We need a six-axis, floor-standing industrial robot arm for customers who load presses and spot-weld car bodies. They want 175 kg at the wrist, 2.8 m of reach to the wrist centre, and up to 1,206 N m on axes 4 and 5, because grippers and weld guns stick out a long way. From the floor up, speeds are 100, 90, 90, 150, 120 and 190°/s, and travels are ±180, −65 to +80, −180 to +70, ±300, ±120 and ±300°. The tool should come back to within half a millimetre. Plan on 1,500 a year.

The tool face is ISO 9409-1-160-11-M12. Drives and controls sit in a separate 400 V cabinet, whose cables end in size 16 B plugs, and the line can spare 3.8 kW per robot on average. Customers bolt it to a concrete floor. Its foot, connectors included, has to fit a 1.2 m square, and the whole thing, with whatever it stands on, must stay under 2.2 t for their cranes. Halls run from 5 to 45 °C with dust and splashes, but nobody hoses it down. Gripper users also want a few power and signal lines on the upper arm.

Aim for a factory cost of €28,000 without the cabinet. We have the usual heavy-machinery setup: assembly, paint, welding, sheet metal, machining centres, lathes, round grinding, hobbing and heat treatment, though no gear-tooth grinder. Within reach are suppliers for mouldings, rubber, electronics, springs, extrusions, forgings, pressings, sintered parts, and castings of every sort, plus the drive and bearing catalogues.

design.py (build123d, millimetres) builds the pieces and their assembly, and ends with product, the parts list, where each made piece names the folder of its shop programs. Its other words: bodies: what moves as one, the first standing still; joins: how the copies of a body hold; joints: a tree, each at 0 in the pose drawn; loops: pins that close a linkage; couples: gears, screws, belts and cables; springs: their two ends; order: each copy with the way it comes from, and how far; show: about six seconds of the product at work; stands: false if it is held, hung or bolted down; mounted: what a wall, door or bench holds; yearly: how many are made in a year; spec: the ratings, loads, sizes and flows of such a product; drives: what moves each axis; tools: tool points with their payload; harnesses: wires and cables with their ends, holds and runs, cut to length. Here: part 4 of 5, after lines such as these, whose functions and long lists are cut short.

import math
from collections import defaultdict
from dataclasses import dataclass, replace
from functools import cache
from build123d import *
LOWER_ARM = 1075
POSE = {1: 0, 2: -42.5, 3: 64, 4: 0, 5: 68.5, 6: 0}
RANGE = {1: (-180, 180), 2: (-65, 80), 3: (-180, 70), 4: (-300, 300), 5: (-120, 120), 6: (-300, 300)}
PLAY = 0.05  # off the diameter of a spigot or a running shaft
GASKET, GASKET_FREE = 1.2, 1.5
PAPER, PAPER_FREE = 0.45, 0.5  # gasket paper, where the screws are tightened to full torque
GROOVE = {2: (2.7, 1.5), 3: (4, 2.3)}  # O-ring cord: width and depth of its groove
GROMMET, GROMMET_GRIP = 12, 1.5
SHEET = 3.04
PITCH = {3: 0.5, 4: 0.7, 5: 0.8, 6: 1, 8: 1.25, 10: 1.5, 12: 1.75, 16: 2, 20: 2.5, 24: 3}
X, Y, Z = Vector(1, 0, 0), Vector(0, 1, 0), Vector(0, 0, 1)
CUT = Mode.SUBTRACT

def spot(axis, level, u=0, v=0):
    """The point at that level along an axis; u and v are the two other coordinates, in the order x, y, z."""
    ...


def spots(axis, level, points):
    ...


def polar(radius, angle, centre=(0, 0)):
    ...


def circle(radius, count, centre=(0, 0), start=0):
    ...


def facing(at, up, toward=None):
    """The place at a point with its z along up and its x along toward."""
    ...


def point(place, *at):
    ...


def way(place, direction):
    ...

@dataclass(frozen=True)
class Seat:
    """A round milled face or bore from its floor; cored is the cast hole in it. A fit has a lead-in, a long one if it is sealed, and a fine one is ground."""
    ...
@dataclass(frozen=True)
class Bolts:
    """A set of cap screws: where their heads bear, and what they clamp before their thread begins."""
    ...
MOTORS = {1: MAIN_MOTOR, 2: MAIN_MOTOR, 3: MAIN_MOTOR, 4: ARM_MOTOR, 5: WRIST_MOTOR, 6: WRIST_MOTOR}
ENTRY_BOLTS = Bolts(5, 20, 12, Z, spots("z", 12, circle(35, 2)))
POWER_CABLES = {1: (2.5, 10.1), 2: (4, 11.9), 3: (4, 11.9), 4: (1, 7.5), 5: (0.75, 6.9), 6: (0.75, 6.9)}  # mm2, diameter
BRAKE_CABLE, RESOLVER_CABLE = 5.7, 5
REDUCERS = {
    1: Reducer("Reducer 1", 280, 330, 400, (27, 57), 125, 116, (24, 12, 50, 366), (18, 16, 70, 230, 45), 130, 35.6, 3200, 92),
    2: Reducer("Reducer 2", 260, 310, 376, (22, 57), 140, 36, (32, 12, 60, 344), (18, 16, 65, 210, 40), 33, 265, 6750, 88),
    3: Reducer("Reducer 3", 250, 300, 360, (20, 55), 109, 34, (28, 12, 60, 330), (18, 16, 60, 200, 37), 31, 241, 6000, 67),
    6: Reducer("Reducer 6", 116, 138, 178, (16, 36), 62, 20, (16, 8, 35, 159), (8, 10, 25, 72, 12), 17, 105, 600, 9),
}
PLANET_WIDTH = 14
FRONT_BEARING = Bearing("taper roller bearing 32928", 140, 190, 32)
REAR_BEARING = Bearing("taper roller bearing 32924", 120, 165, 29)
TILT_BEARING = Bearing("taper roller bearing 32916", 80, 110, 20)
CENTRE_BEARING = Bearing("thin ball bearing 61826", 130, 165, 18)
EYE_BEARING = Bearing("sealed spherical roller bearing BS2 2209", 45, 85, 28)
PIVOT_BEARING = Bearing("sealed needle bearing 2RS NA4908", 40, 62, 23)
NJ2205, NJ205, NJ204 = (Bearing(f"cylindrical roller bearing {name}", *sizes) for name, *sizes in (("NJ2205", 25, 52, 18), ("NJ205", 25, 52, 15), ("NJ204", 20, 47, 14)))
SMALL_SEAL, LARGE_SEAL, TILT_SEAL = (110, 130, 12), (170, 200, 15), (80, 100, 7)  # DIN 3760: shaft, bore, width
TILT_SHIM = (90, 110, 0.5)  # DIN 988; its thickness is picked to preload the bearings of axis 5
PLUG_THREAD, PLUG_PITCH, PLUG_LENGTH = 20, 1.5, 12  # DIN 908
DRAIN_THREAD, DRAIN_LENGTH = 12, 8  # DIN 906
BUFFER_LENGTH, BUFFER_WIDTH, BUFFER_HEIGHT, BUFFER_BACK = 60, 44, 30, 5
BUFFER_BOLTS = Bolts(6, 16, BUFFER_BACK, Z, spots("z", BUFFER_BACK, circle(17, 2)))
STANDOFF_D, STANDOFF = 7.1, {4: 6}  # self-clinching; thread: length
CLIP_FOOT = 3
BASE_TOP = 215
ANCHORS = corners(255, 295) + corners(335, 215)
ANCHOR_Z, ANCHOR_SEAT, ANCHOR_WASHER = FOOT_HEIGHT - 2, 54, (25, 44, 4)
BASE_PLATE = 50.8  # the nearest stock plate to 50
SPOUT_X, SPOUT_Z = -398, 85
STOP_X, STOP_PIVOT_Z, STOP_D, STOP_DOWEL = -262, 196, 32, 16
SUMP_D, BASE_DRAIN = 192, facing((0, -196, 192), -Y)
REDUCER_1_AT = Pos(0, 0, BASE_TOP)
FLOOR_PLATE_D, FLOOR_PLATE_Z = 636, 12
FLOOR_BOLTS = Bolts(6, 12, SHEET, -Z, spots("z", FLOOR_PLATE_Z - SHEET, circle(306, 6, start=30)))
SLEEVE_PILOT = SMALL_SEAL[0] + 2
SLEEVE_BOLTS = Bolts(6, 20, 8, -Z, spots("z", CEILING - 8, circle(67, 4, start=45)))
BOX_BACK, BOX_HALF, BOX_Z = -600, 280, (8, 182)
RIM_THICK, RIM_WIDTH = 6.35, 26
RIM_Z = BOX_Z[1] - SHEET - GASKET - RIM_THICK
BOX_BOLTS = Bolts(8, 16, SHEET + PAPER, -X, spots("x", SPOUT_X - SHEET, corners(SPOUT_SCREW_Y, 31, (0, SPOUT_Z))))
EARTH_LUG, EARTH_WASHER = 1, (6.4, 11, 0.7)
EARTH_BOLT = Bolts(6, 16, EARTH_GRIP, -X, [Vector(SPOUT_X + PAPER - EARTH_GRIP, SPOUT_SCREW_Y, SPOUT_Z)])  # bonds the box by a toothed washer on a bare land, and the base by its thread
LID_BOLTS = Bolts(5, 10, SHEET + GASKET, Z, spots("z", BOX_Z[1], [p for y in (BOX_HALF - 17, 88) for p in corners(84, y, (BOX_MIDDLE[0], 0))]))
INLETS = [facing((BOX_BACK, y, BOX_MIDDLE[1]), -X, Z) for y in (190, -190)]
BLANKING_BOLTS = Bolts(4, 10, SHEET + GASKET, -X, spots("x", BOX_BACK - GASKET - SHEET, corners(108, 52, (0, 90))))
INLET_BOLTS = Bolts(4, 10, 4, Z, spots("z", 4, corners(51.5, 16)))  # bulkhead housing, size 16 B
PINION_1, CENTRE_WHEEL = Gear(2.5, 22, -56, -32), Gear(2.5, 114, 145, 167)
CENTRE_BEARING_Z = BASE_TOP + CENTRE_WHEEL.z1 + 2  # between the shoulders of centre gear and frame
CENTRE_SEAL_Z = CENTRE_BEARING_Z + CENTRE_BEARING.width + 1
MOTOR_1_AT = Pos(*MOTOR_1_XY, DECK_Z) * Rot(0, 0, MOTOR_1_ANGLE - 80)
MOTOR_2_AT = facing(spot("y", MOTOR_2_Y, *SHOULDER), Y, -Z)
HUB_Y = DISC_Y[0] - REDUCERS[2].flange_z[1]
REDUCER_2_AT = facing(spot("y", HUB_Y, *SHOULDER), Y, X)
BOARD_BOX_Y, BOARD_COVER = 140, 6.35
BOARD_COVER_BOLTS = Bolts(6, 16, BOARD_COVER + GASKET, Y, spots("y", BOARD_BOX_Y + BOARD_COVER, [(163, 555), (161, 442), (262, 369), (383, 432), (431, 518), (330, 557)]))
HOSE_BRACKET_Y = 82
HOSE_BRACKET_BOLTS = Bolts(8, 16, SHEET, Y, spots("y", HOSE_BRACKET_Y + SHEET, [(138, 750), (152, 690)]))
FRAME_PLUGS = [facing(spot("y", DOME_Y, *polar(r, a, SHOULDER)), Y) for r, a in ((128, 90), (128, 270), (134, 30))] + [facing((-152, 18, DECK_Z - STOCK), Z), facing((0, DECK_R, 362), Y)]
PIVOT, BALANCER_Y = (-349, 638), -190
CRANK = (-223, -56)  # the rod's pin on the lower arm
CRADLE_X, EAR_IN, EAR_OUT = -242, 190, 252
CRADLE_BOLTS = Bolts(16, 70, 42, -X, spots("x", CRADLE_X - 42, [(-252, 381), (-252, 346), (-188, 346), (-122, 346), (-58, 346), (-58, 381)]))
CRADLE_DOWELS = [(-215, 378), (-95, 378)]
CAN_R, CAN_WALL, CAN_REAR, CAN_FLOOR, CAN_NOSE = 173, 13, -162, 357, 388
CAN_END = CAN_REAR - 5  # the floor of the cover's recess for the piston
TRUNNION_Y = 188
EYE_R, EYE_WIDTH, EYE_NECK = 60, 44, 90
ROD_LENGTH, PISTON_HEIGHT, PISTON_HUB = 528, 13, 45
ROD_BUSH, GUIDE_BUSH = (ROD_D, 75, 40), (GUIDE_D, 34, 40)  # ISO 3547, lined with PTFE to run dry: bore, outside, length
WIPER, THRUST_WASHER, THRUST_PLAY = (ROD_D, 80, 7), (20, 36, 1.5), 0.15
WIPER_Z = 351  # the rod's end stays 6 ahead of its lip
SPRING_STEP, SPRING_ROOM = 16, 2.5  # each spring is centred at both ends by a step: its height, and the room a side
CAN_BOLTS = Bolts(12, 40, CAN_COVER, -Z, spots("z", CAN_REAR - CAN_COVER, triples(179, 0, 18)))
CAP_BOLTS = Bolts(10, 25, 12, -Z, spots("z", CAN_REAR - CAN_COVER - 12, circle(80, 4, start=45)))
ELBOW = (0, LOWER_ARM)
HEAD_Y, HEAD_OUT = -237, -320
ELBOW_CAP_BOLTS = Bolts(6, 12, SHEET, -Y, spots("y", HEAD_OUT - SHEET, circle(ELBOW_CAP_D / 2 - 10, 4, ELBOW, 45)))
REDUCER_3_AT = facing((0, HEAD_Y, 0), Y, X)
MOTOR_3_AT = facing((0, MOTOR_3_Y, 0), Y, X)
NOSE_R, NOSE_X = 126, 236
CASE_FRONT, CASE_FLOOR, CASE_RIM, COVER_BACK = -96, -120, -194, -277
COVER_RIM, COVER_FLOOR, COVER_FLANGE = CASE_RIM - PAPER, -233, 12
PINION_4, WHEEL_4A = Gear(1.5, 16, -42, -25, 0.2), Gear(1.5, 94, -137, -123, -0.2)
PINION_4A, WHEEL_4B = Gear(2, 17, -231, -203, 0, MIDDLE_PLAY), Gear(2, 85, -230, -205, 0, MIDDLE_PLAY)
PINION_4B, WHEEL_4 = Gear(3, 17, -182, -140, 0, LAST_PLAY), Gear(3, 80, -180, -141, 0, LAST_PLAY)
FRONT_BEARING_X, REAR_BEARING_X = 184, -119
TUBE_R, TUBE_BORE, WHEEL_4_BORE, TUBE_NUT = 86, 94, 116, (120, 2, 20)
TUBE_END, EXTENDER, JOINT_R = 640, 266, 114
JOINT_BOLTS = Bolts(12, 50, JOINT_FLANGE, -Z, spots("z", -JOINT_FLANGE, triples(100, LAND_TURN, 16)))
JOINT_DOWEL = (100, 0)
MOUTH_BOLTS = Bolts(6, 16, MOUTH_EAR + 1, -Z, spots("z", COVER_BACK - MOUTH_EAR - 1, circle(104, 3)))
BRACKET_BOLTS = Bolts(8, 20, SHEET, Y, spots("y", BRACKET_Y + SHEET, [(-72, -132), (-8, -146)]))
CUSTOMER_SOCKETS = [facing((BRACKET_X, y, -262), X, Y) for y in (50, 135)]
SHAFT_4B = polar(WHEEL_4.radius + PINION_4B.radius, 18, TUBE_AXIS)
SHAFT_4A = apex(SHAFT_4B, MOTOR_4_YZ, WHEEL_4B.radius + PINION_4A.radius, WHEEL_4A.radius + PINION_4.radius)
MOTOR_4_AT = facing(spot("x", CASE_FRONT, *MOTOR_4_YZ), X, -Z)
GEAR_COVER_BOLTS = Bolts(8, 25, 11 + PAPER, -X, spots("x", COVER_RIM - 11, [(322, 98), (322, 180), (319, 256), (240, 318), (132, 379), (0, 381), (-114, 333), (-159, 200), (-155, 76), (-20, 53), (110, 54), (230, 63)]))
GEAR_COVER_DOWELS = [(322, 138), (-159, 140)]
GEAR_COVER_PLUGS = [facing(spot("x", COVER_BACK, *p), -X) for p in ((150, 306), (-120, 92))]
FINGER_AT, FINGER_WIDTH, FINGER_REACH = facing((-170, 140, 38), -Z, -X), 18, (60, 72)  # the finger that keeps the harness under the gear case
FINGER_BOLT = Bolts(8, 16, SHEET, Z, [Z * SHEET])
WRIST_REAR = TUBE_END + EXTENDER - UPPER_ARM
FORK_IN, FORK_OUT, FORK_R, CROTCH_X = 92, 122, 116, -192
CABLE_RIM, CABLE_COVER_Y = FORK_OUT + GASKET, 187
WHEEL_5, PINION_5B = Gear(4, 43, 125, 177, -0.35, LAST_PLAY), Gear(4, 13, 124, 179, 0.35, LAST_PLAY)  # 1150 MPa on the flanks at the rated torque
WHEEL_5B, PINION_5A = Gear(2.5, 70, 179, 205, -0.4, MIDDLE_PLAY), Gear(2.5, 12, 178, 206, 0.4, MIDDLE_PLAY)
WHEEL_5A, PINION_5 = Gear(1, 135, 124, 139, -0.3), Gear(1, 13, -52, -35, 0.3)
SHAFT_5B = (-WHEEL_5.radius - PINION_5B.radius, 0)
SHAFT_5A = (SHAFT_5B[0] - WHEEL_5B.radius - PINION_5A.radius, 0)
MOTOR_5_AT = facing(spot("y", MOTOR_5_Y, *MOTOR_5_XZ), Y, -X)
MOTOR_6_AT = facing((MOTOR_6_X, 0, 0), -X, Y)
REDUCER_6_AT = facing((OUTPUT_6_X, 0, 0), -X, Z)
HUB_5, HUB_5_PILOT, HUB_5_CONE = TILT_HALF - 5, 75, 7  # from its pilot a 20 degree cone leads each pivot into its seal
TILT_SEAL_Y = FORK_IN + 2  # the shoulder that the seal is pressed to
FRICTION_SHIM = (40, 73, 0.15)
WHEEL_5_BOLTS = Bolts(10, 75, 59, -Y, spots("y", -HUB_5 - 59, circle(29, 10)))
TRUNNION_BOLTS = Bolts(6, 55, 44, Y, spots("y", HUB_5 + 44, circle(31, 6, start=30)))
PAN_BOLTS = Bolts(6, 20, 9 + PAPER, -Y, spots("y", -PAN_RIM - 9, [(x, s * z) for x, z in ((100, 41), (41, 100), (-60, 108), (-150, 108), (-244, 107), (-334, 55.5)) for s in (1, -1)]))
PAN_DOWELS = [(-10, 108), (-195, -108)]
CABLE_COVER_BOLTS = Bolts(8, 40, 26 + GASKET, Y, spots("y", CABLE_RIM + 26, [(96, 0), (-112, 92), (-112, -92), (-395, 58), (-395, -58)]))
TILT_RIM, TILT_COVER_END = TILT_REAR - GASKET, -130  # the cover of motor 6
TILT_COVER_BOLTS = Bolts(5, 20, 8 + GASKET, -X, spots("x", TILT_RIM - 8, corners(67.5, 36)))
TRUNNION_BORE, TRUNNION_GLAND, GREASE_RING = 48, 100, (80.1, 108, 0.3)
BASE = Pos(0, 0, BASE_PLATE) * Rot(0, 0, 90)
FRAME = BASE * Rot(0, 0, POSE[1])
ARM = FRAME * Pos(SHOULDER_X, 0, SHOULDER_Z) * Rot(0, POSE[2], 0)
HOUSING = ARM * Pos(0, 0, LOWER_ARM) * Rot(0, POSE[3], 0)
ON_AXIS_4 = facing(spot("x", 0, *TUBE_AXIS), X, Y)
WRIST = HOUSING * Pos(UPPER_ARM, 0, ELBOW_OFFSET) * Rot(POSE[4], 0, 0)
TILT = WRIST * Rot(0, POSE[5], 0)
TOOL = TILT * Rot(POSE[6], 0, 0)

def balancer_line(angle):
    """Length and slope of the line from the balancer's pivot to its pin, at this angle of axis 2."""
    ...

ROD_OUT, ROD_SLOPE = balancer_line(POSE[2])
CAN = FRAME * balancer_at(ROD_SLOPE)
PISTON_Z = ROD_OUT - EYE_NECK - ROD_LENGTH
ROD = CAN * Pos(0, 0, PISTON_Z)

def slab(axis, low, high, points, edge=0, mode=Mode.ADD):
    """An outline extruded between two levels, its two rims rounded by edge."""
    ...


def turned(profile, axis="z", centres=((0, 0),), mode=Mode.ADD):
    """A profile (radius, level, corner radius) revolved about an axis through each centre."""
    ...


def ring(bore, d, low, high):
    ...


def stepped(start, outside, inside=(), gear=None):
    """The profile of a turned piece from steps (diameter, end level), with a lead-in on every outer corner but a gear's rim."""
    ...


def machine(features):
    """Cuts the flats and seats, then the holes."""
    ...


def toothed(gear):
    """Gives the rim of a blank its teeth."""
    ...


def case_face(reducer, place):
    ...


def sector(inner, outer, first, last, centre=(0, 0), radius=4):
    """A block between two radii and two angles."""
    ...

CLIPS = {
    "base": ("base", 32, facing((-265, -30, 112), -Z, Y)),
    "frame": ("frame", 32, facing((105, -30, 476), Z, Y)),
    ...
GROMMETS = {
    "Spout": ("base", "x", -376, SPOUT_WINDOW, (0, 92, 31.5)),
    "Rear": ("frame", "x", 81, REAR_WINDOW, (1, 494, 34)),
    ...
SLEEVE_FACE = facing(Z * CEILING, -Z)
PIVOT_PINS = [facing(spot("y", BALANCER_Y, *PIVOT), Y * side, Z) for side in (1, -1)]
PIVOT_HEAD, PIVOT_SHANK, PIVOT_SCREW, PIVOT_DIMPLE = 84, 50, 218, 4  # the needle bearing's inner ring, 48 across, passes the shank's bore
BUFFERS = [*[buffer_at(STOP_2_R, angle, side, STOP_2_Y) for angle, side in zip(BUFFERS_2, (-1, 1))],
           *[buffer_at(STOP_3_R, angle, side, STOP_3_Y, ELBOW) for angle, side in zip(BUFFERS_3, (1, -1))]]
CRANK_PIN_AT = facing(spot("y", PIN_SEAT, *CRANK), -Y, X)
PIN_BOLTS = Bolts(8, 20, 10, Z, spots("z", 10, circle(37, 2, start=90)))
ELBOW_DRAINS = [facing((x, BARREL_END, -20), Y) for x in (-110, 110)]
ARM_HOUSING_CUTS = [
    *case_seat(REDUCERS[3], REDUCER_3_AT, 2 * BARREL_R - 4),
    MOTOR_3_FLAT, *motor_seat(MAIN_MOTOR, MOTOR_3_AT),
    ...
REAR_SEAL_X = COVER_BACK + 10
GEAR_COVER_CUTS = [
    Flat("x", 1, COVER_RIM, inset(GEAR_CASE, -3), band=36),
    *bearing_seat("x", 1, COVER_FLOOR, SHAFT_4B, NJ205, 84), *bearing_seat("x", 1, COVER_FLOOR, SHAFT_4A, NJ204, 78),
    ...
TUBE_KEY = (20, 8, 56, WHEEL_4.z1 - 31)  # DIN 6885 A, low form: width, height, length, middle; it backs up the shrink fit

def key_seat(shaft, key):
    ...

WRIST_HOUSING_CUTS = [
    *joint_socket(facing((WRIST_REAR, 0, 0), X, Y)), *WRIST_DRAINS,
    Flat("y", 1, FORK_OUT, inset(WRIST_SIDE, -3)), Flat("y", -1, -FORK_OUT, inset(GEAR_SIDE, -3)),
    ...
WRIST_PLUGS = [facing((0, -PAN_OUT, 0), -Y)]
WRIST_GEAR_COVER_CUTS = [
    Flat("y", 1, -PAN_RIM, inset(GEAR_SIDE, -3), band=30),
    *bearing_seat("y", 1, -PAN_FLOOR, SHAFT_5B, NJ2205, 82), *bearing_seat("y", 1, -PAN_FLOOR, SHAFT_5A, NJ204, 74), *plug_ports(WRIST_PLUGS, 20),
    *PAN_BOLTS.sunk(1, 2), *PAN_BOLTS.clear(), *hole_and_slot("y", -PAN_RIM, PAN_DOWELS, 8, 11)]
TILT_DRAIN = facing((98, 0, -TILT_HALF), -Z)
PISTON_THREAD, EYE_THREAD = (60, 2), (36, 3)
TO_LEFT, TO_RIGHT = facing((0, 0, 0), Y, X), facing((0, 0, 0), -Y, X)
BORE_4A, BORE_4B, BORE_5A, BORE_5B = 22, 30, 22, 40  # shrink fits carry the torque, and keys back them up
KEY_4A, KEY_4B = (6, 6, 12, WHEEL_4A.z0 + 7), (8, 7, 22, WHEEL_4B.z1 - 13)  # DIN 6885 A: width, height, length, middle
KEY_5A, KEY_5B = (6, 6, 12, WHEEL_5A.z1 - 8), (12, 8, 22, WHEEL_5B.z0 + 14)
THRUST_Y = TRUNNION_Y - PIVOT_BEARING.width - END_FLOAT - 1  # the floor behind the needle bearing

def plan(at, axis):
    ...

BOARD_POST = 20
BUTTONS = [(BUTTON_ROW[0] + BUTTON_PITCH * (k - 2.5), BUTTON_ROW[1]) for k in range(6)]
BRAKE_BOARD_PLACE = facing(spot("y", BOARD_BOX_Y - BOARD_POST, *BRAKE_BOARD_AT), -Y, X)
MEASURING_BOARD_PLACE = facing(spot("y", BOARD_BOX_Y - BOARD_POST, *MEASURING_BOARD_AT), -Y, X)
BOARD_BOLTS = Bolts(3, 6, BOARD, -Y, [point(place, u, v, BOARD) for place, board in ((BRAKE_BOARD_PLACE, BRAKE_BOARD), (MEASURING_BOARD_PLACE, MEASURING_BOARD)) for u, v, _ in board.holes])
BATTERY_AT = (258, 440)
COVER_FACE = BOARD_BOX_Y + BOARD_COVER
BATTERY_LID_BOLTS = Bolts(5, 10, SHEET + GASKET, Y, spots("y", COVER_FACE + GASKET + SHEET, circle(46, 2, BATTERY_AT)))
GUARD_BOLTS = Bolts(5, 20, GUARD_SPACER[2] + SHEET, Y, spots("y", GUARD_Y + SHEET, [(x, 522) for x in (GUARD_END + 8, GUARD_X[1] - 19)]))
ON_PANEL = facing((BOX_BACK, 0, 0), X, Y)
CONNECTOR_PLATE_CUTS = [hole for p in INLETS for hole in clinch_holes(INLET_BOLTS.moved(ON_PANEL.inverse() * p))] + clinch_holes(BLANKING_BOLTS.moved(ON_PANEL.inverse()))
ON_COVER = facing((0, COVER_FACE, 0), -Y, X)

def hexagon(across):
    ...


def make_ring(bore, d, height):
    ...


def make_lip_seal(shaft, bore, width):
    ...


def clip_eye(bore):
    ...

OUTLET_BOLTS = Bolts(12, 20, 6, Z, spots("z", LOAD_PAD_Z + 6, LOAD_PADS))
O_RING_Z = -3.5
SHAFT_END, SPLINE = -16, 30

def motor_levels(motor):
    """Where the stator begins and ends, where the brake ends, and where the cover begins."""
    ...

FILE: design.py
def make_rotor(motor, pinion=None):
    """Shaft and magnets; it ends in a pinion, or in a splined bore for a reducer's input gear, which is drawn as a hexagon."""
    start, end, _, cover = motor_levels(motor)
    shaft = [(motor.shaft - PLAY, start + 12), (0.5 * motor.width - 2, end - 12), (motor.shaft - PLAY, cover + 16)]
    with BuildPart() as rotor:
        if pinion:
            turned(stepped(pinion.z0, [(2 * pinion.tip, pinion.z1), *shaft], gear=pinion))
            toothed(pinion)
        else:
            turned(stepped(SHAFT_END, shaft))
            slab("z", SHAFT_END, SHAFT_END + SPLINE, hexagon(0.6 * motor.shaft), mode=CUT)
    return rotor.part


# ---------------------------------------------------------------- inside a reducer
RING_PINS, FLANGE_RIBS = 40, 15


def reducer_sizes(r):
    """Diameters: the case's bore, the carrier under its bearings, a ring pin, a crank's journal, a pillar."""
    return r.carrier + 12, round(0.92 * r.carrier), round(0.03 * r.carrier), round(0.13 * (r.carrier - r.bore)), round(0.24 * (r.carrier - r.bore))


def make_reducer_case(r):
    bore, _, pin, _, _ = reducer_sizes(r)
    with BuildPart() as case:
        turned(stepped(8, [(r.body - 6, r.flange_z[0]), (r.flange, r.flange_z[1]), (r.body - PLAY, r.flange_z[1] + 18), (r.body - 2, r.length)], [(bore, r.length)]))
        machine(r.case_bolts.clear())
        if r is REDUCERS[1]:  # the ribs round its flange
            turned(ring(r.flange - 12, r.flange + 2, *r.flange_z), mode=CUT)
            for k in range(FLANGE_RIBS):
                slab("z", r.flange_z[0] + 8, r.flange_z[1], sector(r.flange / 2 - 8, r.flange / 2 + 2, 360 * k / FLANGE_RIBS - 3, 360 * k / FLANGE_RIBS + 3, radius=1))
        turned(ring(0, pin, r.levels[0] + 1, r.levels[1] - 1), centres=circle(bore / 2, RING_PINS, start=180 / RING_PINS))
    return case.part


def make_reducer_carrier(r):
    _, seat, _, journal, pillar = reducer_sizes(r)
    low, high = r.levels
    with BuildPart() as carrier:
        turned(stepped(0, [(r.carrier - PLAY, round(0.2 * r.length) + 3), (seat, low)], [(r.bore, low)] if r.bore > 100 else [(0, 8), (r.bore, low)]))
        turned(ring(r.bore, seat, high, r.length))
        turned(ring(0, pillar, low, high), centres=circle(r.crank_circle, 3, start=60))
        turned(ring(0, journal, low - 10, r.length), centres=circle(r.crank_circle, 3), mode=CUT)
        machine(r.output_bolts.tapped())
    return carrier.part


def make_cycloid_disc(r):
    """Drawn centred, clear of the ring pins."""
    bore, _, pin, journal, pillar = reducer_sizes(r)
    lobes, tip, height = RING_PINS - 1, (bore - pin) / 2 - 0.3, (r.levels[1] - r.levels[0]) / 2 - 1
    with BuildPart() as lobed:
        rim = [Edge.make_three_point_arc(*[polar(tip - 0.5 * pin * (step != 0.5), 360 * (k + step) / lobes) for step in (0, 0.5, 1)]) for k in range(lobes)]
        extrude(Face(Wire(rim)), height, dir=Z)
        for d, centres in ((r.bore + 6, [(0, 0)]), (1.4 * journal, circle(r.crank_circle, 3)), (pillar + 6, circle(r.crank_circle, 3, start=60))):
            turned(ring(0, d, 0, height), centres=centres, mode=CUT)
    return lobed.part


def make_crank(r):
    """With its planet wheel, whose teeth are left off."""
    journal, (low, high) = reducer_sizes(r)[3], r.levels
    with BuildPart() as crank:
        turned(stepped(low - 10, [(journal, low + 1), (1.4 * journal, high - 1), (journal, r.length + 2), (2 * r.crank_circle - r.sun - 0.6, r.length + 2 + PLANET_WIDTH)]))
    return crank.part


def make_input_gear(r, motor, motor_z):
    with BuildPart() as gear:
        turned(stepped(r.length - 4, [(r.sun, r.length + 4 + PLANET_WIDTH), (0.8 * motor.shaft, motor_z + SHAFT_END)]))
        slab("z", motor_z + SHAFT_END - 1, motor_z + SHAFT_END + SPLINE - 1, hexagon(0.6 * motor.shaft))
    return gear.part


def make_centre_gear():
    r = REDUCERS[1]
    with BuildPart() as gear:
        top = CENTRE_BEARING_Z + CENTRE_BEARING.width - BASE_TOP
        turned(stepped(r.length + 1, [(r.sun, CENTRE_WHEEL.z0), (2 * CENTRE_WHEEL.tip, CENTRE_WHEEL.z1), (140, top - CENTRE_BEARING.width), (CENTRE_BEARING.journal, top)], [(114, top)], CENTRE_WHEEL))
        toothed(CENTRE_WHEEL)
    return gear.part


def make_main_bearing(r):
    bore, seat = reducer_sizes(r)[:2]
    return make_ring(seat, bore - 0.1, r.levels[0] - round(0.2 * r.length) - 4)


def make_reducer_seal(r):
    return make_lip_seal(r.carrier, reducer_sizes(r)[0], round(0.2 * r.length) - 7)


# ================================================================ pieces, copies and the order of assembly
ORANGE, GREY = "#e2590f paint", "#72787a paint"
IRON, ALLOY, SHEET_STEEL, GEAR_STEEL = "ductile iron", "aluminium A356", "mild steel S235", "case-hardening steel 16MnCr5"
PIECES, PLACES, BODIES, JOINS, JOINTS, COUPLES = {}, defaultdict(list), defaultdict(list), [], [], []
MOTOR_COPIES, ENTRY_COPIES = {}, {}
SPRINGS = {"Outer spring": 0, "Middle spring": SPRING_STEP, "Inner spring": SPRING_STEP}  # how far forward its seats lie


def made(material, finish, *names):
    for name in names:
        PIECES[name] = {"folder": name.lower().replace(" ", "_"), "material": material, "finish": finish}


def bought(name, what, finish="steel", material="steel", **more):
    PIECES[name] = {"bought": what, "finish": finish, "material": material, **more}
    return name


def thread(male, d, pitch, start, end):
    return {"male": male, "d": d, "pitch": pitch, "from": start, "to": end}


made(IRON, ORANGE, "Base", "Frame", "Cradle", "Balancer housing", "Balancer cover", "Guide cap", "Lower arm", "Arm housing", "Tube shaft", "Extender", "Wrist housing", "Tilt housing")
made(IRON, "cast iron", "Piston")
made(ALLOY, ORANGE, "Gear cover", "Wrist gear cover", "Wrist cable cover", "Tilt cover")
made(SHEET_STEEL, ORANGE, "Floor plate", "Elbow cap", "Board cover", "Battery lid", "Cable guide")
made(SHEET_STEEL, GREY, "Box tray", "Box end", "Box rim", "Box lid", "Connector plate", "Blanking plate", "Customer bracket")
made(SHEET_STEEL, "#35332f paint", "Base plate")
made(SHEET_STEEL, "black paint", "Button guard", "Hose bracket")
made(GEAR_STEEL, "steel", "Wheel 4", "Wheel 4A", "Wheel 4B", "Shaft 4A", "Shaft 4B", "Wheel 5", "Wheel 5A", "Wheel 5B", "Shaft 5A", "Shaft 5B")
made("alloy steel 42CrMo4", ORANGE, "Stop pin", "Pivot pin")
made("alloy steel 42CrMo4", "blackened steel", "Crank pin", "Rod eye", "Tool flange", "Trunnion")
made("steel C45", "blackened steel", "Cable sleeve", "Eye spacer")
made("steel C45", "chrome", "Piston rod", "Guide pin")
made("spring steel", "blackened steel", *SPRINGS)
made("ABS", "#d9d2bf plastic", "Cable mouth")
made("ABS", "black plastic", "Cable liner")
made("acetal (POM)", "white plastic", "Liner bush", "Spring guide")
made("card", "#6f7f66 paper", "Gear case gasket", "Wrist gasket", "Spout gasket")  # oil-proof gasket paper
made("rubber NBR", "black rubber", "Board gasket", "Battery gasket", "Lid gasket", "Blanking gasket", "Cable cover gasket", "Tilt gasket", "Trunnion grommet", *[f"{name} grommet" for name in GROMMETS])
made("FR4", "green", "Brake board", "Measuring board")
PIECES["Piston rod"]["threads"] = [thread(True, *PISTON_THREAD, Z * 0, Z * 40), thread(False, *EYE_THREAD, Z * (ROD_LENGTH - 8), Z * (ROD_LENGTH - 52))]
PIECES["Piston"]["threads"] = [thread(False, *PISTON_THREAD, Z * 0, Z * 38)]
PIECES["Rod eye"]["threads"] = [thread(True, *EYE_THREAD, Z * (-EYE_NECK - 46), Z * (-EYE_NECK - 6))]
LINKS = {"base": BASE, "frame": FRAME, "lower arm": ARM, "arm housing": HOUSING, "wrist": WRIST, "tilt": TILT, "tool": TOOL, "balancer": CAN, "rod": ROD}
HERE = Location()


def copy(piece, body, place=HERE, link=None):
    """A copy of the piece on a body, placed in the frame of that body or of another link."""
    PLACES[piece].append(LINKS[link or body] * place)
    BODIES[body].append(name := f"{piece}-{len(PLACES[piece])}")
    return name


def place_of(name):
    piece, _, number = name.rpartition("-")
    return PLACES[piece][int(number) - 1]


def put(names, direction, travel, frame=None):
    """A step of the order; the direction is in the first copy's own frame, if none is given."""
    names = [names] if isinstance(names, str) else list(names)
    return {"put": names, "from": way(place_of(names[0]) if frame is None else frame, direction), "travel": travel}


def aside(name, first, *steps):
    return {"group": name, "steps": [{"put": [first] if isinstance(first, str) else first}, *steps]}


def joined(name, host, how="press"):
    JOINS.append([name, host, how])
    return name


def screwed(bolts, body, place=HERE, link=None):
    """Grade 12.9, tightened to torque, with a compound that locks and seals the thread."""
    piece = f"Screw M{bolts.size}x{bolts.length}"
    PIECES[piece] = {"bought": f"ISO4762 M{bolts.size}x{bolts.length}", "finish": "blackened steel"}
    return put([copy(piece, body, place * facing(at, bolts.up), link) for at in bolts.heads], Z, bolts.length + 20)


def doweled(places, up, d, length, body, host):
    piece = f"Dowel {d}x{length}"
    PIECES[piece] = {"bought": f"ISO2338 {d}x{length}"}
    return put([joined(copy(piece, body, facing(at - up * (length / 2), up)), host) for at in places], Z, length + 20)


def bearing_pair(bearing, place, link, inner, outer):
    """Both rings; inner and outer are the (body, copy) that each is pressed on or in. The rings of the tube's taper roller bearings go in together."""
    label = f"Bearing {bearing.name.split()[-1]}"
    rings = [(copy(bought(f"{label} {side}", bearing.name), body, place, link), host) for side, (body, host) in (("inner", inner), ("outer", outer))]
    return [joined(name, host) if host else name for name, host in rings]


def lip_seal(size, body, place, host):
    text = "x".join(map(str, size))
    return joined(copy(bought(f"Lip seal {text}", f"radial shaft seal DIN 3760 {text}", "black rubber", "rubber NBR"), body, place), host)


def plugged(places, body):
    piece = bought("Oil plug", "screw plug DIN 908 M20x1.5 with bonded seal", ORANGE, threads=[thread(True, PLUG_THREAD, PLUG_PITCH, Z * 0, Z * -PLUG_LENGTH)])
    return [put(copy(piece, body, place), Z, 40) for place in places]


def drained(places, body):
    piece = bought("Drain plug", "taper plug DIN 906 M12x1.5, coated with sealant", ORANGE, threads=[thread(True, DRAIN_THREAD, PLUG_PITCH, Z * 0, Z * -DRAIN_LENGTH)])
    return [put(copy(piece, body, place), Z, 20) for place in places]


def o_ring(bore, cord, body, place):
    PIECES[piece := f"O-ring {bore:g}x{cord}"] = {"bought": f"ORING {bore:g}x{cord}"}
    return copy(piece, body, place)


def face_ring(place, bore, cord, body, travel=60):
    return put(o_ring(bore, cord, body, place * Pos(0, 0, -GROOVE[cord][1] / 2)), Z, travel)


def case_ring(reducer, body, place, travel=60):
    return face_ring(case_face(reducer, place), reducer.body, reducer.cord, body, travel)


def gasket(piece, body, place):
    """As cut, in the middle of its narrower gap."""
    squeeze = PAPER_FREE - PAPER if PIECES[piece]["material"] == "card" else GASKET_FREE - GASKET
    return copy(piece, body, place * Pos(0, 0, -squeeze / 2))


def clinched(host, holes, size):
    """A standoff in each of these holes of a sheet piece of the base."""
    PIECES[piece := f"Standoff M{size}"] = {"bought": f"STANDOFF M{size}x{STANDOFF[size]}"}
    return [put(joined(copy(piece, "base", BASE.inverse() * place_of(host) * facing(hole.at, -hole.up)), host), -Z, 15) for hole in holes]


def grommet(name, host, *path):
    body, axis, level, *_ = GROMMETS[name]
    place = facing(X * level, X, Y) if axis == "x" else facing(Y * (level + GROMMET), -Y, X)
    return {"put": [joined(copy(f"{name} grommet", body, place), host)], "path": [way(LINKS[body], leg) for leg in path]}


CLIP_COPIES = {}


def clipped(name, travel=12):
    body, bore, place = CLIPS[name]
    CLIP_COPIES[name] = copy(bought(f"Cable clamp {bore}", f"rubber-lined cable clamp DIN 3016 {bore}x20", "zinc steel", grams=30), body, place)
    return [put(CLIP_COPIES[name], Z, travel), screwed(Bolts(6, 12, CLIP_FOOT, Z, [Z * CLIP_FOOT]), body, place)]


def hinge(name, on, moves, place, axis=Z, **more):
    JOINTS.append({"name": name, "type": "hinge", "on": on, "moves": moves, "at": place.position, "axis": way(place, axis), **more})


def meshed(place, gear, other_place, other):
    """The place turned about its z until its gear's teeth stand in the gaps of the other's."""
    here, there = point(place.inverse(), other_place.position), point(other_place.inverse(), place.position)
    sense = way(place, Z).dot(way(other_place, Z))
    return place * Rot(0, 0, math.degrees(math.atan2(here.Y, here.X) + sense * math.atan2(there.Y, there.X) * other.teeth / gear.teeth) + 180 / gear.teeth)


def motor_steps(axis, body, place, rotor_place=None, travel=300):
    """The motor of an axis with its O-ring and screws; a rotor with a pinion has a place of its own."""
    m = MOTORS[axis]
    what = f"AC servo motor {m.kw} kW 400 V {m.torque} N m {m.amps} A with resolver and 24 V spring brake"
    _, _, brake, cover = motor_levels(m)

    def part(name, share, finish, z=0, on=body, at=place):
        return copy(bought(f"{m.name} {name}", what, finish, grams=round(1000 * m.kg * share)), on, at * Pos(0, 0, z), body)

    rotor = part("rotor" if rotor_place is None else "rotor with pinion", 0.17, "steel", 0, f"rotor {axis}", place if rotor_place is None else rotor_place)
    unit = [part("case", 0.27, ORANGE), rotor, part("cover", 0.04, ORANGE), part("stator", 0.37, "copper"), part("brake", 0.12, "blackened steel"), part("resolver", 0.01, "brass", cover),
            part("bearing", 0.009, "steel", 2), part("bearing", 0.009, "steel", brake), part("seal", 0.001, "black rubber", -5)]
    MOTOR_COPIES[axis] = unit[:3]
    if m.boxed:
        PIECES[f"{m.name} cover"]["threads"] = [thread(False, h.d, h.pitch, h.at, h.at - h.up * h.thread) for h in ENTRY_BOLTS.moved(m.entry).tapped()]
    hinge(f"motor {axis}", body, f"rotor {axis}", LINKS[body] * place)
    cord = o_ring(m.spigot - 3, 2, body, place * Pos(0, 0, O_RING_Z))
    return [aside(f"motor {axis}", unit, put(cord, -Z, 70)), put(f"@motor {axis}", Z, travel, LINKS[body] * place), screwed(m.bolts, body, place)]


def cable_entry(axis):
    cover, d = MOTOR_COPIES[axis][2], POWER_CABLES[axis][1]
    body = next(body for body, names in BODIES.items() if cover in names)
    place = LINKS[body].inverse() * place_of(cover) * MOTORS[axis].entry
    piece = bought(f"Cable entry {d:.0f}", f"split cable entry plate with gasket, sealing and gripping inserts for {d}, {BRAKE_CABLE} and {RESOLVER_CABLE} mm", ORANGE, "PA6", grams=50)
    ENTRY_COPIES[axis] = copy(piece, body, place)
    return [put(ENTRY_COPIES[axis], Z, 20), screwed(ENTRY_BOLTS, body, place)]


def reducer_unit(axis, case_body, output_body, place, motor_place):
    """Case, carrier and input gear first, then what they hide."""
    r = REDUCERS[axis]
    what = f"cycloidal reducer {r.torque} N m, ratio {r.ratio}, with main bearings, seal and input gear"
    low, high = r.levels

    def part(name, share, body, at=place, finish="steel", **more):
        return copy(bought(f"{r.name} {name}", what, finish, **({"grams": round(1000 * r.kg * share)} if share else {}), **more), body, at, case_body)

    sense = round(way(LINKS[case_body] * place, Z).dot(JOINTS[axis - 1]["axis"])) * (1 if output_body == JOINTS[axis - 1]["moves"] else -1)
    output = place * Rot(0, 0, sense * POSE[axis])
    holes = [thread(False, h.d, h.pitch, h.at, h.at - h.up * h.thread) for h in r.output_bolts.tapped()]
    unit = [part("case", 0.32, case_body, finish=ORANGE), part("carrier", 0.35, output_body, output, threads=holes),
            part("centre gear", 0.08, "centre gear") if axis == 1 else part("input gear", None, f"rotor {axis}", Location(place.position, motor_place.orientation)),
            *[part("disc", 0.09, output_body, output * Pos(0, 0, z)) for z in (low + 0.5, (low + high) / 2 + 0.5)],
            *[part("crank", 0.008 if axis == 1 else 0.025, output_body, output * Pos(*p, 0)) for p in circle(r.crank_circle, 3)],
            *[part("main bearing", 0.03, output_body, place * Pos(0, 0, z)) for z in (round(0.2 * r.length) + 3, high + 1)], part("seal", 0.002, case_body, place * Pos(0, 0, 9), "black rubber")]
    COUPLES.append({"follows": "centre gear" if axis == 1 else f"motor {axis}", "drive": f"axis {axis}", "ratio": sense * r.ratio, "between": [unit[2], unit[5]], "unit": True})
    return unit


def keyed(key, bore, body, place, link, host):
    text = "x".join(map(str, key[:3]))
    return joined(copy(bought(f"Key {text}", f"parallel key DIN 6885 A {text}"), body, place * Pos(key_seat(bore, key).level, 0, key[3]), link), host)


def lay_shaft(name, link, place, bore, key, side, rings):
    """A pinion shaft with its key, its wheel and the inner rings of its bearings, pressed on at the bench; the wheel comes from that side."""
    body = f"shaft {name}"
    shaft = copy(f"Shaft {name}", body, place, link)
    hinge(body, link, body, LINKS[link] * place)
    return aside(body, shaft, put(keyed(key, bore, body, place, link, shaft), X, 40), put(joined(copy(f"Wheel {name}", body, place, link), shaft), Z * side, 60),
                 *[put(ring, -Z, 30) for ring in rings])


def lay_bearings(link, shafts, host, cuts, travel):
    """A bearing for each lay shaft: the inner rings, and the steps that press the outer rings into their seats among the host's cuts."""
    rings, steps = [], []
    for name, place, bearing in shafts:
        seat = next(s for s in cuts if isinstance(s, Seat) and s.fine and math.hypot(*plan(point(place.inverse(), s.at), "z")) < PLAY)
        inner, outer = bearing_pair(bearing, facing(seat.at, seat.up), link, (f"shaft {name}", f"Shaft {name}-1"), (link, host))
        rings.append(inner)
        steps.append(put(outer, Z, travel))
    return rings, steps


def geared(follows, drive, pinion, wheel, between, sense=-1):
    COUPLES.append({"follows": follows, "drive": drive, "ratio": sense * wheel.teeth / pinion.teeth, "between": between})


def base_and_frame():
    r = REDUCERS[1]
    base, frame = copy("Base", "base"), copy("Frame", "frame")
    unit = reducer_unit(1, "frame", "base", REDUCER_1_AT, MOTOR_1_AT)
    hinge("centre gear", "frame", "centre gear", FRAME)
    centre = bearing_pair(CENTRE_BEARING, Pos(0, 0, CENTRE_BEARING_Z), "frame", ("centre gear", unit[2]), ("frame", None))
    joined(centre[1], frame, "glue")
    stop = Pos(STOP_X, 0, STOP_PIVOT_Z)
    hinge("stop pin", "base", "stop pin", BASE * stop, X, range=[-24, 24], slack=True)
    steps = [
        {"put": [base]}, put(copy("Stop pin", "stop pin", stop, "base"), Z, 90), doweled([point(stop, -5, 0, 0)], -X, STOP_DOWEL, 70, "base", base), *clipped("base"),
        *drained([BASE_DRAIN], "base"), face_ring(REDUCER_1_AT, SUMP_D, 3, "base"),
        aside("reducer 1", unit, put(centre, Z, 40)),
        aside("frame", frame, doweled(spots("x", CRADLE_X, CRADLE_DOWELS), -X, 12, 30, "frame", frame),
              put(lip_seal(SMALL_SEAL, "frame", facing(Z * (CENTRE_SEAL_Z + SMALL_SEAL[2]), -Z), frame), Z, 160), case_ring(r, "frame", REDUCER_1_AT), put("@reducer 1", -Z, 140, FRAME), screwed(r.case_bolts, "frame", REDUCER_1_AT)),
        put("@frame", Z, 150, FRAME), screwed(r.output_bolts, "base", REDUCER_1_AT),
        face_ring(SLEEVE_FACE, SLEEVE_PILOT, 2, "base", 190), put(copy("Cable sleeve", "base"), -Z, 430), screwed(SLEEVE_BOLTS, "base"),
        *clipped("frame"), *clipped("shoulder"), *plugged(FRAME_PLUGS, "frame"),
        put(copy("Hose bracket", "frame", facing((0, HOSE_BRACKET_Y + SHEET, 0), -Y, X)), -Z, 200), screwed(HOSE_BRACKET_BOLTS, "frame"),
        *motor_steps(1, "frame", MOTOR_1_AT, meshed(MOTOR_1_AT, PINION_1, REDUCER_1_AT, CENTRE_WHEEL))]
    geared("motor 1", "centre gear", PINION_1, CENTRE_WHEEL, [MOTOR_COPIES[1][1], unit[2]])
    return steps


def connector_box():
    """A tub, TIG-welded tight along every seam and coated as one, so that all of it is earthed."""
    inlet = bought("Inlet", "heavy-duty bulkhead connector, size 16 B, 40 poles 16 A 500 V and a leading PE contact", "#3a3d40 paint", "aluminium", grams=350)
    PIECES["Earth screw"] = {"bought": f"ISO4762 M{EARTH_BOLT.size}x{EARTH_BOLT.length}", "finish": "zinc steel"}
    tray, plate, rim = copy("Box tray", "base"), copy("Connector plate", "base", ON_PANEL), copy("Box rim", "base", Pos(0, 0, RIM_Z))
    ends = [copy("Box end", "base", facing(Y * y, -Y, X)) for y in (BOX_HALF, SHEET - BOX_HALF)]
    for name, host in [(plate, tray), (rim, tray), (rim, plate), *[(end, host) for end in ends for host in (tray, plate, rim)]]:
        joined(name, host, "weld")
    washer = copy(bought("Earth washer", "toothed lock washer DIN 6798 A 6.4", "zinc steel"), "base", facing(EARTH_BOLT.heads[0] + X * EARTH_LUG, X))
    return [aside("box", tray, put(ends, Y, 40), put(plate, -Z, 40), put(rim, Z, 40), *clinched(plate, CONNECTOR_PLATE_CUTS, INLET_BOLTS.size)),
            put(gasket("Spout gasket", "base", facing(X * SPOUT_X, X, Y)), -Z, 30), put("@box", -X, 60, BASE), screwed(BOX_BOLTS, "base") | {"travel": 70},
            put(washer, -Z, 70), put(copy("Earth screw", "base", facing(*EARTH_BOLT.heads, -X)), Z, 70),
            put(gasket("Blanking gasket", "base", ON_PANEL * Pos(0, 0, -GASKET)), -Z, 20), put(copy("Blanking plate", "base", ON_PANEL * Pos(0, 0, -GASKET - SHEET)), -Z, 20), screwed(BLANKING_BOLTS, "base"),
            *[step for place in INLETS for step in (put(copy(inlet, "base", place), Z, 40), screwed(INLET_BOLTS, "base", place))]]


def shoulder():
    r = REDUCERS[2]
    unit = reducer_unit(2, "frame", "lower arm", REDUCER_2_AT, MOTOR_2_AT)
    what = f"block buffer {BUFFER_LENGTH} x {BUFFER_WIDTH} x {BUFFER_HEIGHT}, polyurethane 95 Shore A bonded to a steel back"
    pieces, dampers = (bought("Damper back", what, "blackened steel", grams=100), bought("Damper", what, "#5a2a18 rubber", "rubber", grams=75)), []
    for place in BUFFERS:
        back, block = (copy(piece, "lower arm", place) for piece in pieces)
        dampers += [put([back, joined(block, back, "glue")], Z, 40), screwed(BUFFER_BOLTS, "lower arm", place)]
    steps = [case_ring(r, "frame", REDUCER_2_AT, 260), put(unit, -Z, 360), screwed(r.case_bolts, "frame", REDUCER_2_AT), *motor_steps(2, "frame", MOTOR_2_AT),
             aside("lower arm", copy("Lower arm", "lower arm"), *dampers, *clipped("arm", 150)),
             put("@lower arm", -Y, 250, FRAME), screwed(r.output_bolts, "lower arm", facing((0, HUB_Y, 0), Y, X))]
    joined(unit[2], MOTOR_COPIES[2][1])  # a spline
    return steps


def balancer():
    """Piston and eye are locked on the rod with adhesive. A press holds the springs short until the eye is pinned, and is left out."""
    can, rod, eye, cap = copy("Balancer housing", "balancer"), copy("Piston rod", "rod"), copy("Rod eye", "rod", Pos(0, 0, ROD_LENGTH + EYE_NECK)), copy("Guide cap", "balancer")
    hinge("balancer swing", "frame", "balancer", CAN, Y)
    JOINTS.append({"name": "balancer stroke", "type": "slide", "on": "balancer", "moves": "rod", "at": CAN.position, "axis": way(CAN, Z),
                   "range": [CAN_END - PISTON_Z, balancer_line(RANGE[2][1])[0] + 2 - ROD_OUT]})  # the dampers of axis 2 end its stroke
    on_pin = facing(spot("y", BALANCER_Y, *CRANK), Y)
    eye_bearing = bearing_pair(EYE_BEARING, on_pin * Pos(0, 0, -EYE_BEARING.width / 2), "lower arm", ("lower arm", None), ("rod", eye))
    races, pivots = [], []
    for k, place in enumerate(PIVOT_PINS, 1):  # each inner ring is pressed on its pin at the bench, and slides into the needles with it
        pin = copy("Pivot pin", "frame", place)
        inner, outer = bearing_pair(PIVOT_BEARING, place * Pos(0, 0, TRUNNION_Y - PIVOT_BEARING.width), "frame", ("frame", pin), ("balancer", can))
        races.append(put(outer, Z, 50))
        pivots += [aside(f"pivot {k}", pin, put(inner, -Z, 40)), put(f"@pivot {k}", Z, 90, FRAME * place),
                   put(copy("Set screw", "frame", Pos(point(place, PIVOT_SHANK / 2 - PIVOT_DIMPLE - 0.5 + 30, 0, PIVOT_SCREW))), Z, 50)]
    PIECES["Set screw"] = {"bought": "ISO4026 M10x30"}
    rod_bush, guide_bush = (bought(name, "PTFE-lined wrapped bush ISO 3547 {}x{}x{}".format(*size), "bronze") for name, size in (("Rod bush", ROD_BUSH), ("Guide bush", GUIDE_BUSH)))
    wiper = bought("Wiper", "metal-cased rod wiper {}x{}x{}".format(*WIPER), "black rubber", "rubber NBR")
    washer = bought("Thrust washer", "PTFE-lined thrust washer ISO 6525 {}x{}x{}".format(*THRUST_WASHER), "bronze")
    return [
        put(copy("Cradle", "frame"), -X, 100), screwed(CRADLE_BOLTS, "frame"),
        aside("rod", rod, put(joined(copy(guide_bush, "rod"), rod), -Z, 60), put(joined(copy("Piston", "rod"), rod, "glue"), -Z, 60)),
        aside("guide", cap, put(joined(copy("Guide pin", "balancer"), cap), -Z, 330)),
        aside("balancer", can, put(joined(copy(rod_bush, "balancer", Pos(0, 0, WIPER_Z - ROD_BUSH[2])), can), Z, 90), put(joined(copy(wiper, "balancer", Pos(0, 0, WIPER_Z)), can), Z, 50),
              *[put(joined(copy(washer, "balancer", facing(side * THRUST_Y, side)), can, "glue"), Z, 50) for side in (Y, -Y)], *races,
              put(copy("Spring guide", "balancer", Pos(0, 0, CAN_FLOOR + SPRING_STEP)), -Z, 560),
              *[put(copy(spring, "balancer", Pos(0, 0, PISTON_Z + PISTON_HEIGHT + step)), -Z, 560) for spring, step in SPRINGS.items()], put("@rod", -Z, 690, CAN), put(joined(eye, rod, "glue"), Z, 60),
              put(copy("Balancer cover", "balancer"), -Z, 30), screwed(CAN_BOLTS, "balancer"), put("@guide", -Z, 310, CAN), screwed(CAP_BOLTS, "balancer"), put(eye_bearing, Z, 60),
              put(copy("Eye spacer", "lower arm", on_pin * Pos(0, 0, EYE_BEARING.width / 2)), Z, 40)),
        put("@balancer", -Z, 720, CAN), *pivots,
        put(copy("Crank pin", "lower arm", CRANK_PIN_AT), Z, 130), screwed(PIN_BOLTS, "lower arm", CRANK_PIN_AT)]

def upper_arm():
    link, r = "arm housing", REDUCERS[3]
    housing, cover, tube = copy("Arm housing", link), copy("Gear cover", link), copy("Tube shaft", "wrist", ON_AXIS_4, link)
    unit = reducer_unit(3, link, "lower arm", REDUCER_3_AT, MOTOR_3_AT)
    second = meshed(facing(spot("x", 0, *SHAFT_4B), X, Y), PINION_4B, ON_AXIS_4, WHEEL_4)
    first = meshed(facing(spot("x", 0, *SHAFT_4A), X, Y), PINION_4A, second, WHEEL_4B)
    shafts = (("4A", first, NJ204), ("4B", second, NJ205))
    case_rings, case_races = lay_bearings(link, shafts, housing, ARM_HOUSING_CUTS, 110)
    cover_rings, cover_races = lay_bearings(link, shafts, cover, GEAR_COVER_CUTS, 70)
    rings_a, rings_b = zip(case_rings, cover_rings)
    mouth = copy("Cable mouth", link, ON_AXIS_4)
    nut = bought("Lock nut", "slotted lock nut KML 24, M120x2", threads=[thread(False, *TUBE_NUT[:2], Z * 0, Z * TUBE_NUT[2])])
    through = bought("Feed-through", "M23 bulkhead feed-through, 12 poles", "zinc steel", grams=120, threads=[thread(True, 25, 1.5, Z * 0, Z * -14)])
    socket_nut = bought("Feed-through nut", "thin nut M25x1.5", "zinc steel", threads=[thread(False, 25, 1.5, Z * 0, Z * 5)])
    steps = [
        aside("elbow", housing, *drained(ELBOW_DRAINS, link), case_ring(r, link, REDUCER_3_AT), put(unit, -Z, 160), screwed(r.case_bolts, link, REDUCER_3_AT)),
        put("@elbow", Y, 200, ARM), screwed(r.output_bolts, "lower arm", Pos(0, 0, LOWER_ARM) * REDUCER_3_AT),
        put(copy("Elbow cap", "lower arm", facing(spot("y", HEAD_OUT, *ELBOW), -Y, X)), Z, 30), screwed(ELBOW_CAP_BOLTS, "lower arm"), *motor_steps(3, link, MOTOR_3_AT, travel=450),
        put(bearing_pair(FRONT_BEARING, ON_AXIS_4 * Pos(0, 0, FRONT_BEARING_X), link, ("wrist", tube), (link, housing)), Z, 80),
        put(lip_seal(LARGE_SEAL, link, ON_AXIS_4 * Pos(0, 0, NOSE_X) * Rot(180, 0, 0), housing), -Z, 40), put(tube, Z, 530), put(copy("Liner bush", "wrist", ON_AXIS_4, link), Z, 40),
        put(bearing_pair(REAR_BEARING, ON_AXIS_4 * Pos(0, 0, REAR_BEARING_X), link, ("wrist", tube), (link, housing)), -Z, 200),
        put(joined(copy(nut, "wrist", ON_AXIS_4 * Pos(0, 0, REAR_BEARING_X - TUBE_NUT[2]), link), tube, "glue"), -Z, 170),
        {"put": [keyed(TUBE_KEY, WHEEL_4_BORE, "wrist", ON_AXIS_4, link, tube)], "path": [way(HOUSING, Y * 12), way(HOUSING, X * -160)]},
        lay_shaft("4A", link, first, BORE_4A, KEY_4A, 1, rings_a), lay_shaft("4B", link, second, BORE_4B, KEY_4B, -1, rings_b), *case_races,
        put("@shaft 4A", -X, 120, HOUSING), put(joined(copy("Wheel 4", "wrist", ON_AXIS_4, link), tube), -Z, 170), put("@shaft 4B", -X, 180, HOUSING),
        doweled(spots("x", CASE_RIM, GEAR_COVER_DOWELS), -X, 8, 20, link, housing), put(gasket("Gear case gasket", link, facing((COVER_RIM, 0, 0), X, Y)), -Z, 100),
        aside("gear cover", cover, put(lip_seal(SMALL_SEAL, link, ON_AXIS_4 * Pos(0, 0, REAR_SEAL_X), cover), Z, 90), *cover_races),
        put("@gear cover", -X, 100, HOUSING), screwed(GEAR_COVER_BOLTS, link), *plugged(GEAR_COVER_PLUGS, link),
        aside("liner", mouth, put(joined(copy("Cable liner", link, ON_AXIS_4), mouth, "glue"), Z, 30),
              put([copy(bought("Limiter", "flanged spacer sleeve 6.4 x 10 x 5", "zinc steel"), link, ON_AXIS_4 * Pos(at)) for at in MOUTH_BOLTS.heads], -Z, 50)),
        put("@liner", -X, 900, HOUSING), screwed(MOUTH_BOLTS, link, ON_AXIS_4),
        *motor_steps(4, link, MOTOR_4_AT, meshed(MOTOR_4_AT, PINION_4, first, WHEEL_4A)), *clipped("elbow"), *clipped("case"), *clipped("nose"),
        put(copy("Customer bracket", link), -Z, 120), screwed(BRACKET_BOLTS, link), put(copy("Cable guide", link, FINGER_AT), Z, 20), screwed(FINGER_BOLT, link, FINGER_AT),
        *[step for place in CUSTOMER_SOCKETS for step in (put(copy(through, link, place), Z, 40), put(copy(socket_nut, link, place * Pos(0, 0, -SHEET - 5)), -Z, 40))],
        put(copy(bought("Outlet box", "outlet box with two M23 sockets", "black paint", "aluminium", grams=900), link), Z, 80), screwed(OUTLET_BOLTS, link)]
    joined(unit[2], MOTOR_COPIES[3][1])  # a spline
    geared("shaft 4B", "axis 4", PINION_4B, WHEEL_4, ["Shaft 4B-1", "Wheel 4-1"])
    geared("shaft 4A", "shaft 4B", PINION_4A, WHEEL_4B, ["Shaft 4A-1", "Wheel 4B-1"])
    geared("motor 4", "shaft 4A", PINION_4, WHEEL_4A, [MOTOR_COPIES[4][1], "Wheel 4A-1"])
    return steps


def flange_screws(place):
    """They and their washers are laid in from the side, three between each two ribs."""
    washer = bought("Flange washer", "hardened washer ISO 7092 12, 300 HV", "blackened steel")
    names, frame = [copy(washer, "wrist", place * Pos(at)) for at in JOINT_BOLTS.heads] + screwed(JOINT_BOLTS, "wrist", place)["put"], WRIST * place
    return [{"put": names[k:k + 3], "path": [way(frame, Z * -55), way(frame, Vector(plan((2 * JOINT_BOLTS.heads)[k + 1], "z")))]} for k in range(0, len(names), 3)]


def wrist():
    link, r = "wrist", REDUCERS[6]
    joints = [facing((x, 0, 0), X, Y) for x in (WRIST_REAR - EXTENDER, WRIST_REAR)]
    fork, extender, cover = copy("Wrist housing", link), copy("Extender", link, joints[0]), copy("Wrist gear cover", link)
    wheel, trunnion = copy("Wheel 5", "tilt", TO_RIGHT), copy("Trunnion", "tilt", TO_LEFT)
    unit = reducer_unit(6, "tilt", "tool", REDUCER_6_AT, MOTOR_6_AT)
    second = meshed(Pos(SHAFT_5B[0], 0, 0) * TO_RIGHT, PINION_5B, Rot(0, POSE[5], 0) * TO_RIGHT, WHEEL_5)
    first = meshed(Pos(SHAFT_5A[0], 0, 0) * TO_RIGHT, PINION_5A, second, WHEEL_5B)
    shafts, seat = (("5A", first, NJ204), ("5B", second, NJ2205)), FORK_OUT - TILT_BEARING.width
    case_rings, case_races = lay_bearings(link, shafts, fork, WRIST_HOUSING_CUTS, 50)
    cover_rings, cover_races = lay_bearings(link, shafts, cover, WRIST_GEAR_COVER_CUTS, 120)
    rings_a, rings_b = zip(case_rings, cover_rings)
    cones, cups = zip(*[bearing_pair(TILT_BEARING, side * Pos(0, 0, seat), link, ("tilt", pivot), (link, fork)) for side, pivot in ((TO_RIGHT, wheel), (TO_LEFT, trunnion))])
    grease_ring = copy(bought("Grease ring", "Nilos sealing ring 32916 AV", "zinc steel"), "tilt", TO_LEFT * Pos(0, 0, FORK_OUT))
    steps = [
        doweled([point(joints[0], *JOINT_DOWEL, 0)], X, 12, 30, link, "Tube shaft-1"), put(extender, Z, 40), *flange_screws(joints[0]),
        doweled([point(joints[1], *JOINT_DOWEL, 0)], X, 12, 30, link, extender), put(fork, X, 40), *flange_screws(joints[1]),
        *[put(lip_seal(TILT_SEAL, link, side * Pos(0, 0, TILT_SEAL_Y), fork), Z, 50) for side in (TO_RIGHT, TO_LEFT)],
        put(copy(bought("Shim", "shim ring DIN 988 90x110x0.5"), link, TO_LEFT * Pos(0, 0, seat - TILT_SHIM[2])), Z, 50), *[put(cup, Z, 50) for cup in cups],
        aside("wheel 5", wheel, put(cones[0], -Z, 60)), aside("trunnion", trunnion, put(grease_ring, -Z, 60), put(cones[1], -Z, 60))]
    steps += [
        aside("tilt", copy("Tilt housing", "tilt"), *drained([TILT_DRAIN], "tilt"), case_ring(r, "tilt", REDUCER_6_AT), put(unit, -Z, 120), screwed(r.case_bolts, "tilt", REDUCER_6_AT),
              put(copy("Tool flange", "tool", facing((0, 0, 0), X, Y)), Z, 30), screwed(r.output_bolts, "tool", REDUCER_6_AT)), put("@tilt", X, 260, WRIST), *case_races,
        put(copy(bought("Friction shim", "diamond-coated friction shim {}x{}x{}, 10 holes".format(*FRICTION_SHIM)), "tilt", TO_RIGHT * Pos(0, 0, HUB_5)), Z, 60), put("@wheel 5", -Y, 80, WRIST), screwed(WHEEL_5_BOLTS, "tilt"),
        put("@trunnion", Y, 60, WRIST), screwed(TRUNNION_BOLTS, "tilt"),
        lay_shaft("5A", link, first, BORE_5A, KEY_5A, -1, rings_a), lay_shaft("5B", link, second, BORE_5B, KEY_5B, 1, rings_b),
        put("@shaft 5B", -Y, 90, WRIST), {"put": ["@shaft 5A"], "path": [way(WRIST, leg) for leg in (Y * -18, X * -60, Y * -90)]},  # wheel 5A is slid in under wheel 5B
        *motor_steps(5, link, MOTOR_5_AT, meshed(MOTOR_5_AT, PINION_5, first, WHEEL_5A)),
        doweled(spots("y", -FORK_OUT, PAN_DOWELS), -Y, 8, 20, link, fork), put(gasket("Wrist gasket", link, Pos(0, -FORK_OUT, 0) * TO_RIGHT), Z, 90),
        aside("wrist gear cover", cover, *cover_races), put("@wrist gear cover", -Y, 110, WRIST), screwed(PAN_BOLTS, link), *plugged(WRIST_PLUGS, link),
        # motor 6 slides in past its cables, and is plugged in the open, behind the tilt housing
        *motor_steps(6, "tilt", MOTOR_6_AT, travel=160),
        put(gasket("Tilt gasket", "tilt", facing(X * TILT_RIM, X, Y)), -Z, 100), put(copy("Tilt cover", "tilt"), -X, 100), screwed(TILT_COVER_BOLTS, "tilt")]
    joined(unit[2], MOTOR_COPIES[6][1])  # a spline
    geared("shaft 5B", "axis 5", PINION_5B, WHEEL_5, ["Shaft 5B-1", wheel], sense=1)
    geared("shaft 5A", "shaft 5B", PINION_5A, WHEEL_5B, ["Shaft 5A-1", "Wheel 5B-1"])
    geared("motor 5", "shaft 5A", PINION_5, WHEEL_5A, [MOTOR_COPIES[5][1], "Wheel 5A-1"], sense=1)
    return steps


def covers():
    """What closes over the harness."""
    cover, lid = copy("Board cover", "frame", ON_COVER), copy("Battery lid", "frame", ON_COVER * Pos(0, 0, -GASKET - SHEET))
    post = bought("Board post", "hexagon spacer M3 x 20, male and female", "brass", "brass", threads=[thread(True, 3, PITCH[3], Z * 0, Z * -5), thread(False, 3, PITCH[3], Z * BOARD_POST, Z * (BOARD_POST - 7))])
    button = bought("Button", "sealed push-button plunger, 10 mm hole", "black rubber", "silicone")
    battery = bought("Battery", "lithium primary cell pack 3.6 V AA with lead", "blue plastic", "plastic", grams=22)
    on_lid = ON_COVER * Pos(*BATTERY_AT, -GASKET)
    clip = copy(bought("Battery clip", "self-adhesive nylon clip for 15 mm", "black plastic", "PA6", grams=2, flexible=True), "frame", on_lid)
    return [
        grommet("Spout", "Base-1", X * -80, Z * 140), grommet("Rear", "Frame-1", X * -50, Z * 60), grommet("Left", "Frame-1", X * 60, Y * 90), grommet("Right", "Frame-1", Y * -30, Z * 34, Y * -160),
        grommet("Wrist", "Wrist housing-1", X * 20, Y * 16, X * 60, Y * 140), *clipped("wrist", 140), *[step for axis, motor in MOTORS.items() if motor.boxed for step in cable_entry(axis)],
        aside("boards", cover, put([joined(copy(button, "frame", ON_COVER * Pos(*p, 0)), cover) for p in BUTTONS], -Z, 30),
              put([copy(post, "frame", ON_COVER * Pos(p.X, p.Z, BOARD_COVER)) for p in BOARD_BOLTS.heads], Z, 20),
              put([copy("Brake board", "frame", BRAKE_BOARD_PLACE), copy("Measuring board", "frame", MEASURING_BOARD_PLACE)], Z, 30), screwed(BOARD_BOLTS, "frame")),
        put(gasket("Board gasket", "frame", ON_COVER * Pos(0, 0, BOARD_COVER)), -Z, 140), put("@boards", Y, 140, FRAME), screwed(BOARD_COVER_BOLTS, "frame"),
        aside("battery", lid, put(joined(clip, lid, "glue"), Z, 20), put(joined(copy(battery, "frame", on_lid), clip, "clamp"), Z, 20)),
        put(gasket("Battery gasket", "frame", ON_COVER * Pos(0, 0, -GASKET)), -Z, 120), put("@battery", Y, 120, FRAME), screwed(BATTERY_LID_BOLTS, "frame"),
        put([copy(bought("Guard spacer", "spacer sleeve 5.3 x 10 x 8", "blackened steel"), "frame", facing((p.X, COVER_FACE, p.Z), Y)) for p in GUARD_BOLTS.heads], Z, 20),
        put(copy("Button guard", "frame"), Y, 60), screwed(GUARD_BOLTS, "frame"),
        put(joined(copy("Trunnion grommet", "tilt", TO_LEFT * Pos(0, 0, TRUNNION_GLAND)), "Trunnion-1"), Z, 60),
        put(gasket("Cable cover gasket", "wrist", facing(Y * CABLE_RIM, -Y, X)), -Z, 90), put(copy("Wrist cable cover", "wrist"), Y, 90), screwed(CABLE_COVER_BOLTS, "wrist"),
        put(gasket("Lid gasket", "base", Pos(0, 0, RIM_Z + RIM_THICK)), Z, 30), put(copy("Box lid", "base", Pos(0, 0, BOX_Z[1] - SHEET)), Z, 30), screwed(LID_BOLTS, "base"), put(copy("Floor plate", "base", Pos(0, 0, FLOOR_PLATE_Z - SHEET)), -Z, 30), screwed(FLOOR_BOLTS, "base")]


def footing():
    PIECES["Anchor washer"], PIECES["Anchor screw"] = {"bought": "ISO7089 24"}, {"bought": "ISO4017 M24x80"}
    return [put(copy("Base plate", "base", Pos(0, 0, -BASE_PLATE)), -Z, 30),
            *[{"put": [copy(piece, "base", Pos(x, y, ANCHOR_Z + z)) for x, y in ANCHORS if y * side > 0], "path": [Z * 95, way(BASE, Y * (300 * side))]}
              for piece, z in (("Anchor washer", 0), ("Anchor screw", ANCHOR_WASHER[2])) for side in (1, -1)]]


CHAIN = ["base", "frame", "lower arm", "arm housing", "wrist", "tilt", "tool"]
for number, about in enumerate((Z, Y, Y, X, Y, X), 1):
    hinge(f"axis {number}", CHAIN[number - 1], CHAIN[number], LINKS[CHAIN[number]], about, range=[end - POSE[number] for end in RANGE[number]])
ORDER = base_and_frame() + connector_box() + shoulder() + balancer() + upper_arm() + wrist() + covers() + footing()


# ================================================================ drives and wiring
def gear_ratio(*pairs):
    return math.prod(wheel.teeth / pinion.teeth for pinion, wheel in pairs)


RATIO = {1: REDUCERS[1].ratio * gear_ratio((PINION_1, CENTRE_WHEEL)), 2: REDUCERS[2].ratio, 3: REDUCERS[3].ratio, 6: REDUCERS[6].ratio,
         4: gear_ratio((PINION_4, WHEEL_4A), (PINION_4A, WHEEL_4B), (PINION_4B, WHEEL_4)), 5: gear_ratio((PINION_5, WHEEL_5A), (PINION_5A, WHEEL_5B), (PINION_5B, WHEEL_5))}
CYCLOID_EFFICIENCY, SPUR_EFFICIENCY, OVERLOAD = 0.85, 0.94, 2.5


def rated_torque(axis):
    """What the motor gives through its gearing, and no more than the reducer bears."""
    torque = MOTORS[axis].torque * RATIO[axis]
    return min(torque * CYCLOID_EFFICIENCY, REDUCERS[axis].torque) if axis in REDUCERS else torque * SPUR_EFFICIENCY


def holding_amps(axis):
    """The current that holds the rated torque."""
    return round(MOTORS[axis].amps * rated_torque(axis) / RATIO[axis] / MOTORS[axis].torque, 1)


def socket(name, by, at, out, row=Z, **more):
    place = place_of(name)
    return {"on": name, "by": by, "at": point(place, at), "out": way(place, out), "row": way(place, row), **more}


def clamp(name):
    place = place_of(CLIP_COPIES[name])
    return {"by": CLIP_COPIES[name], "at": point(place, clip_eye(CLIPS[name][1])), "along": way(place, Y)}
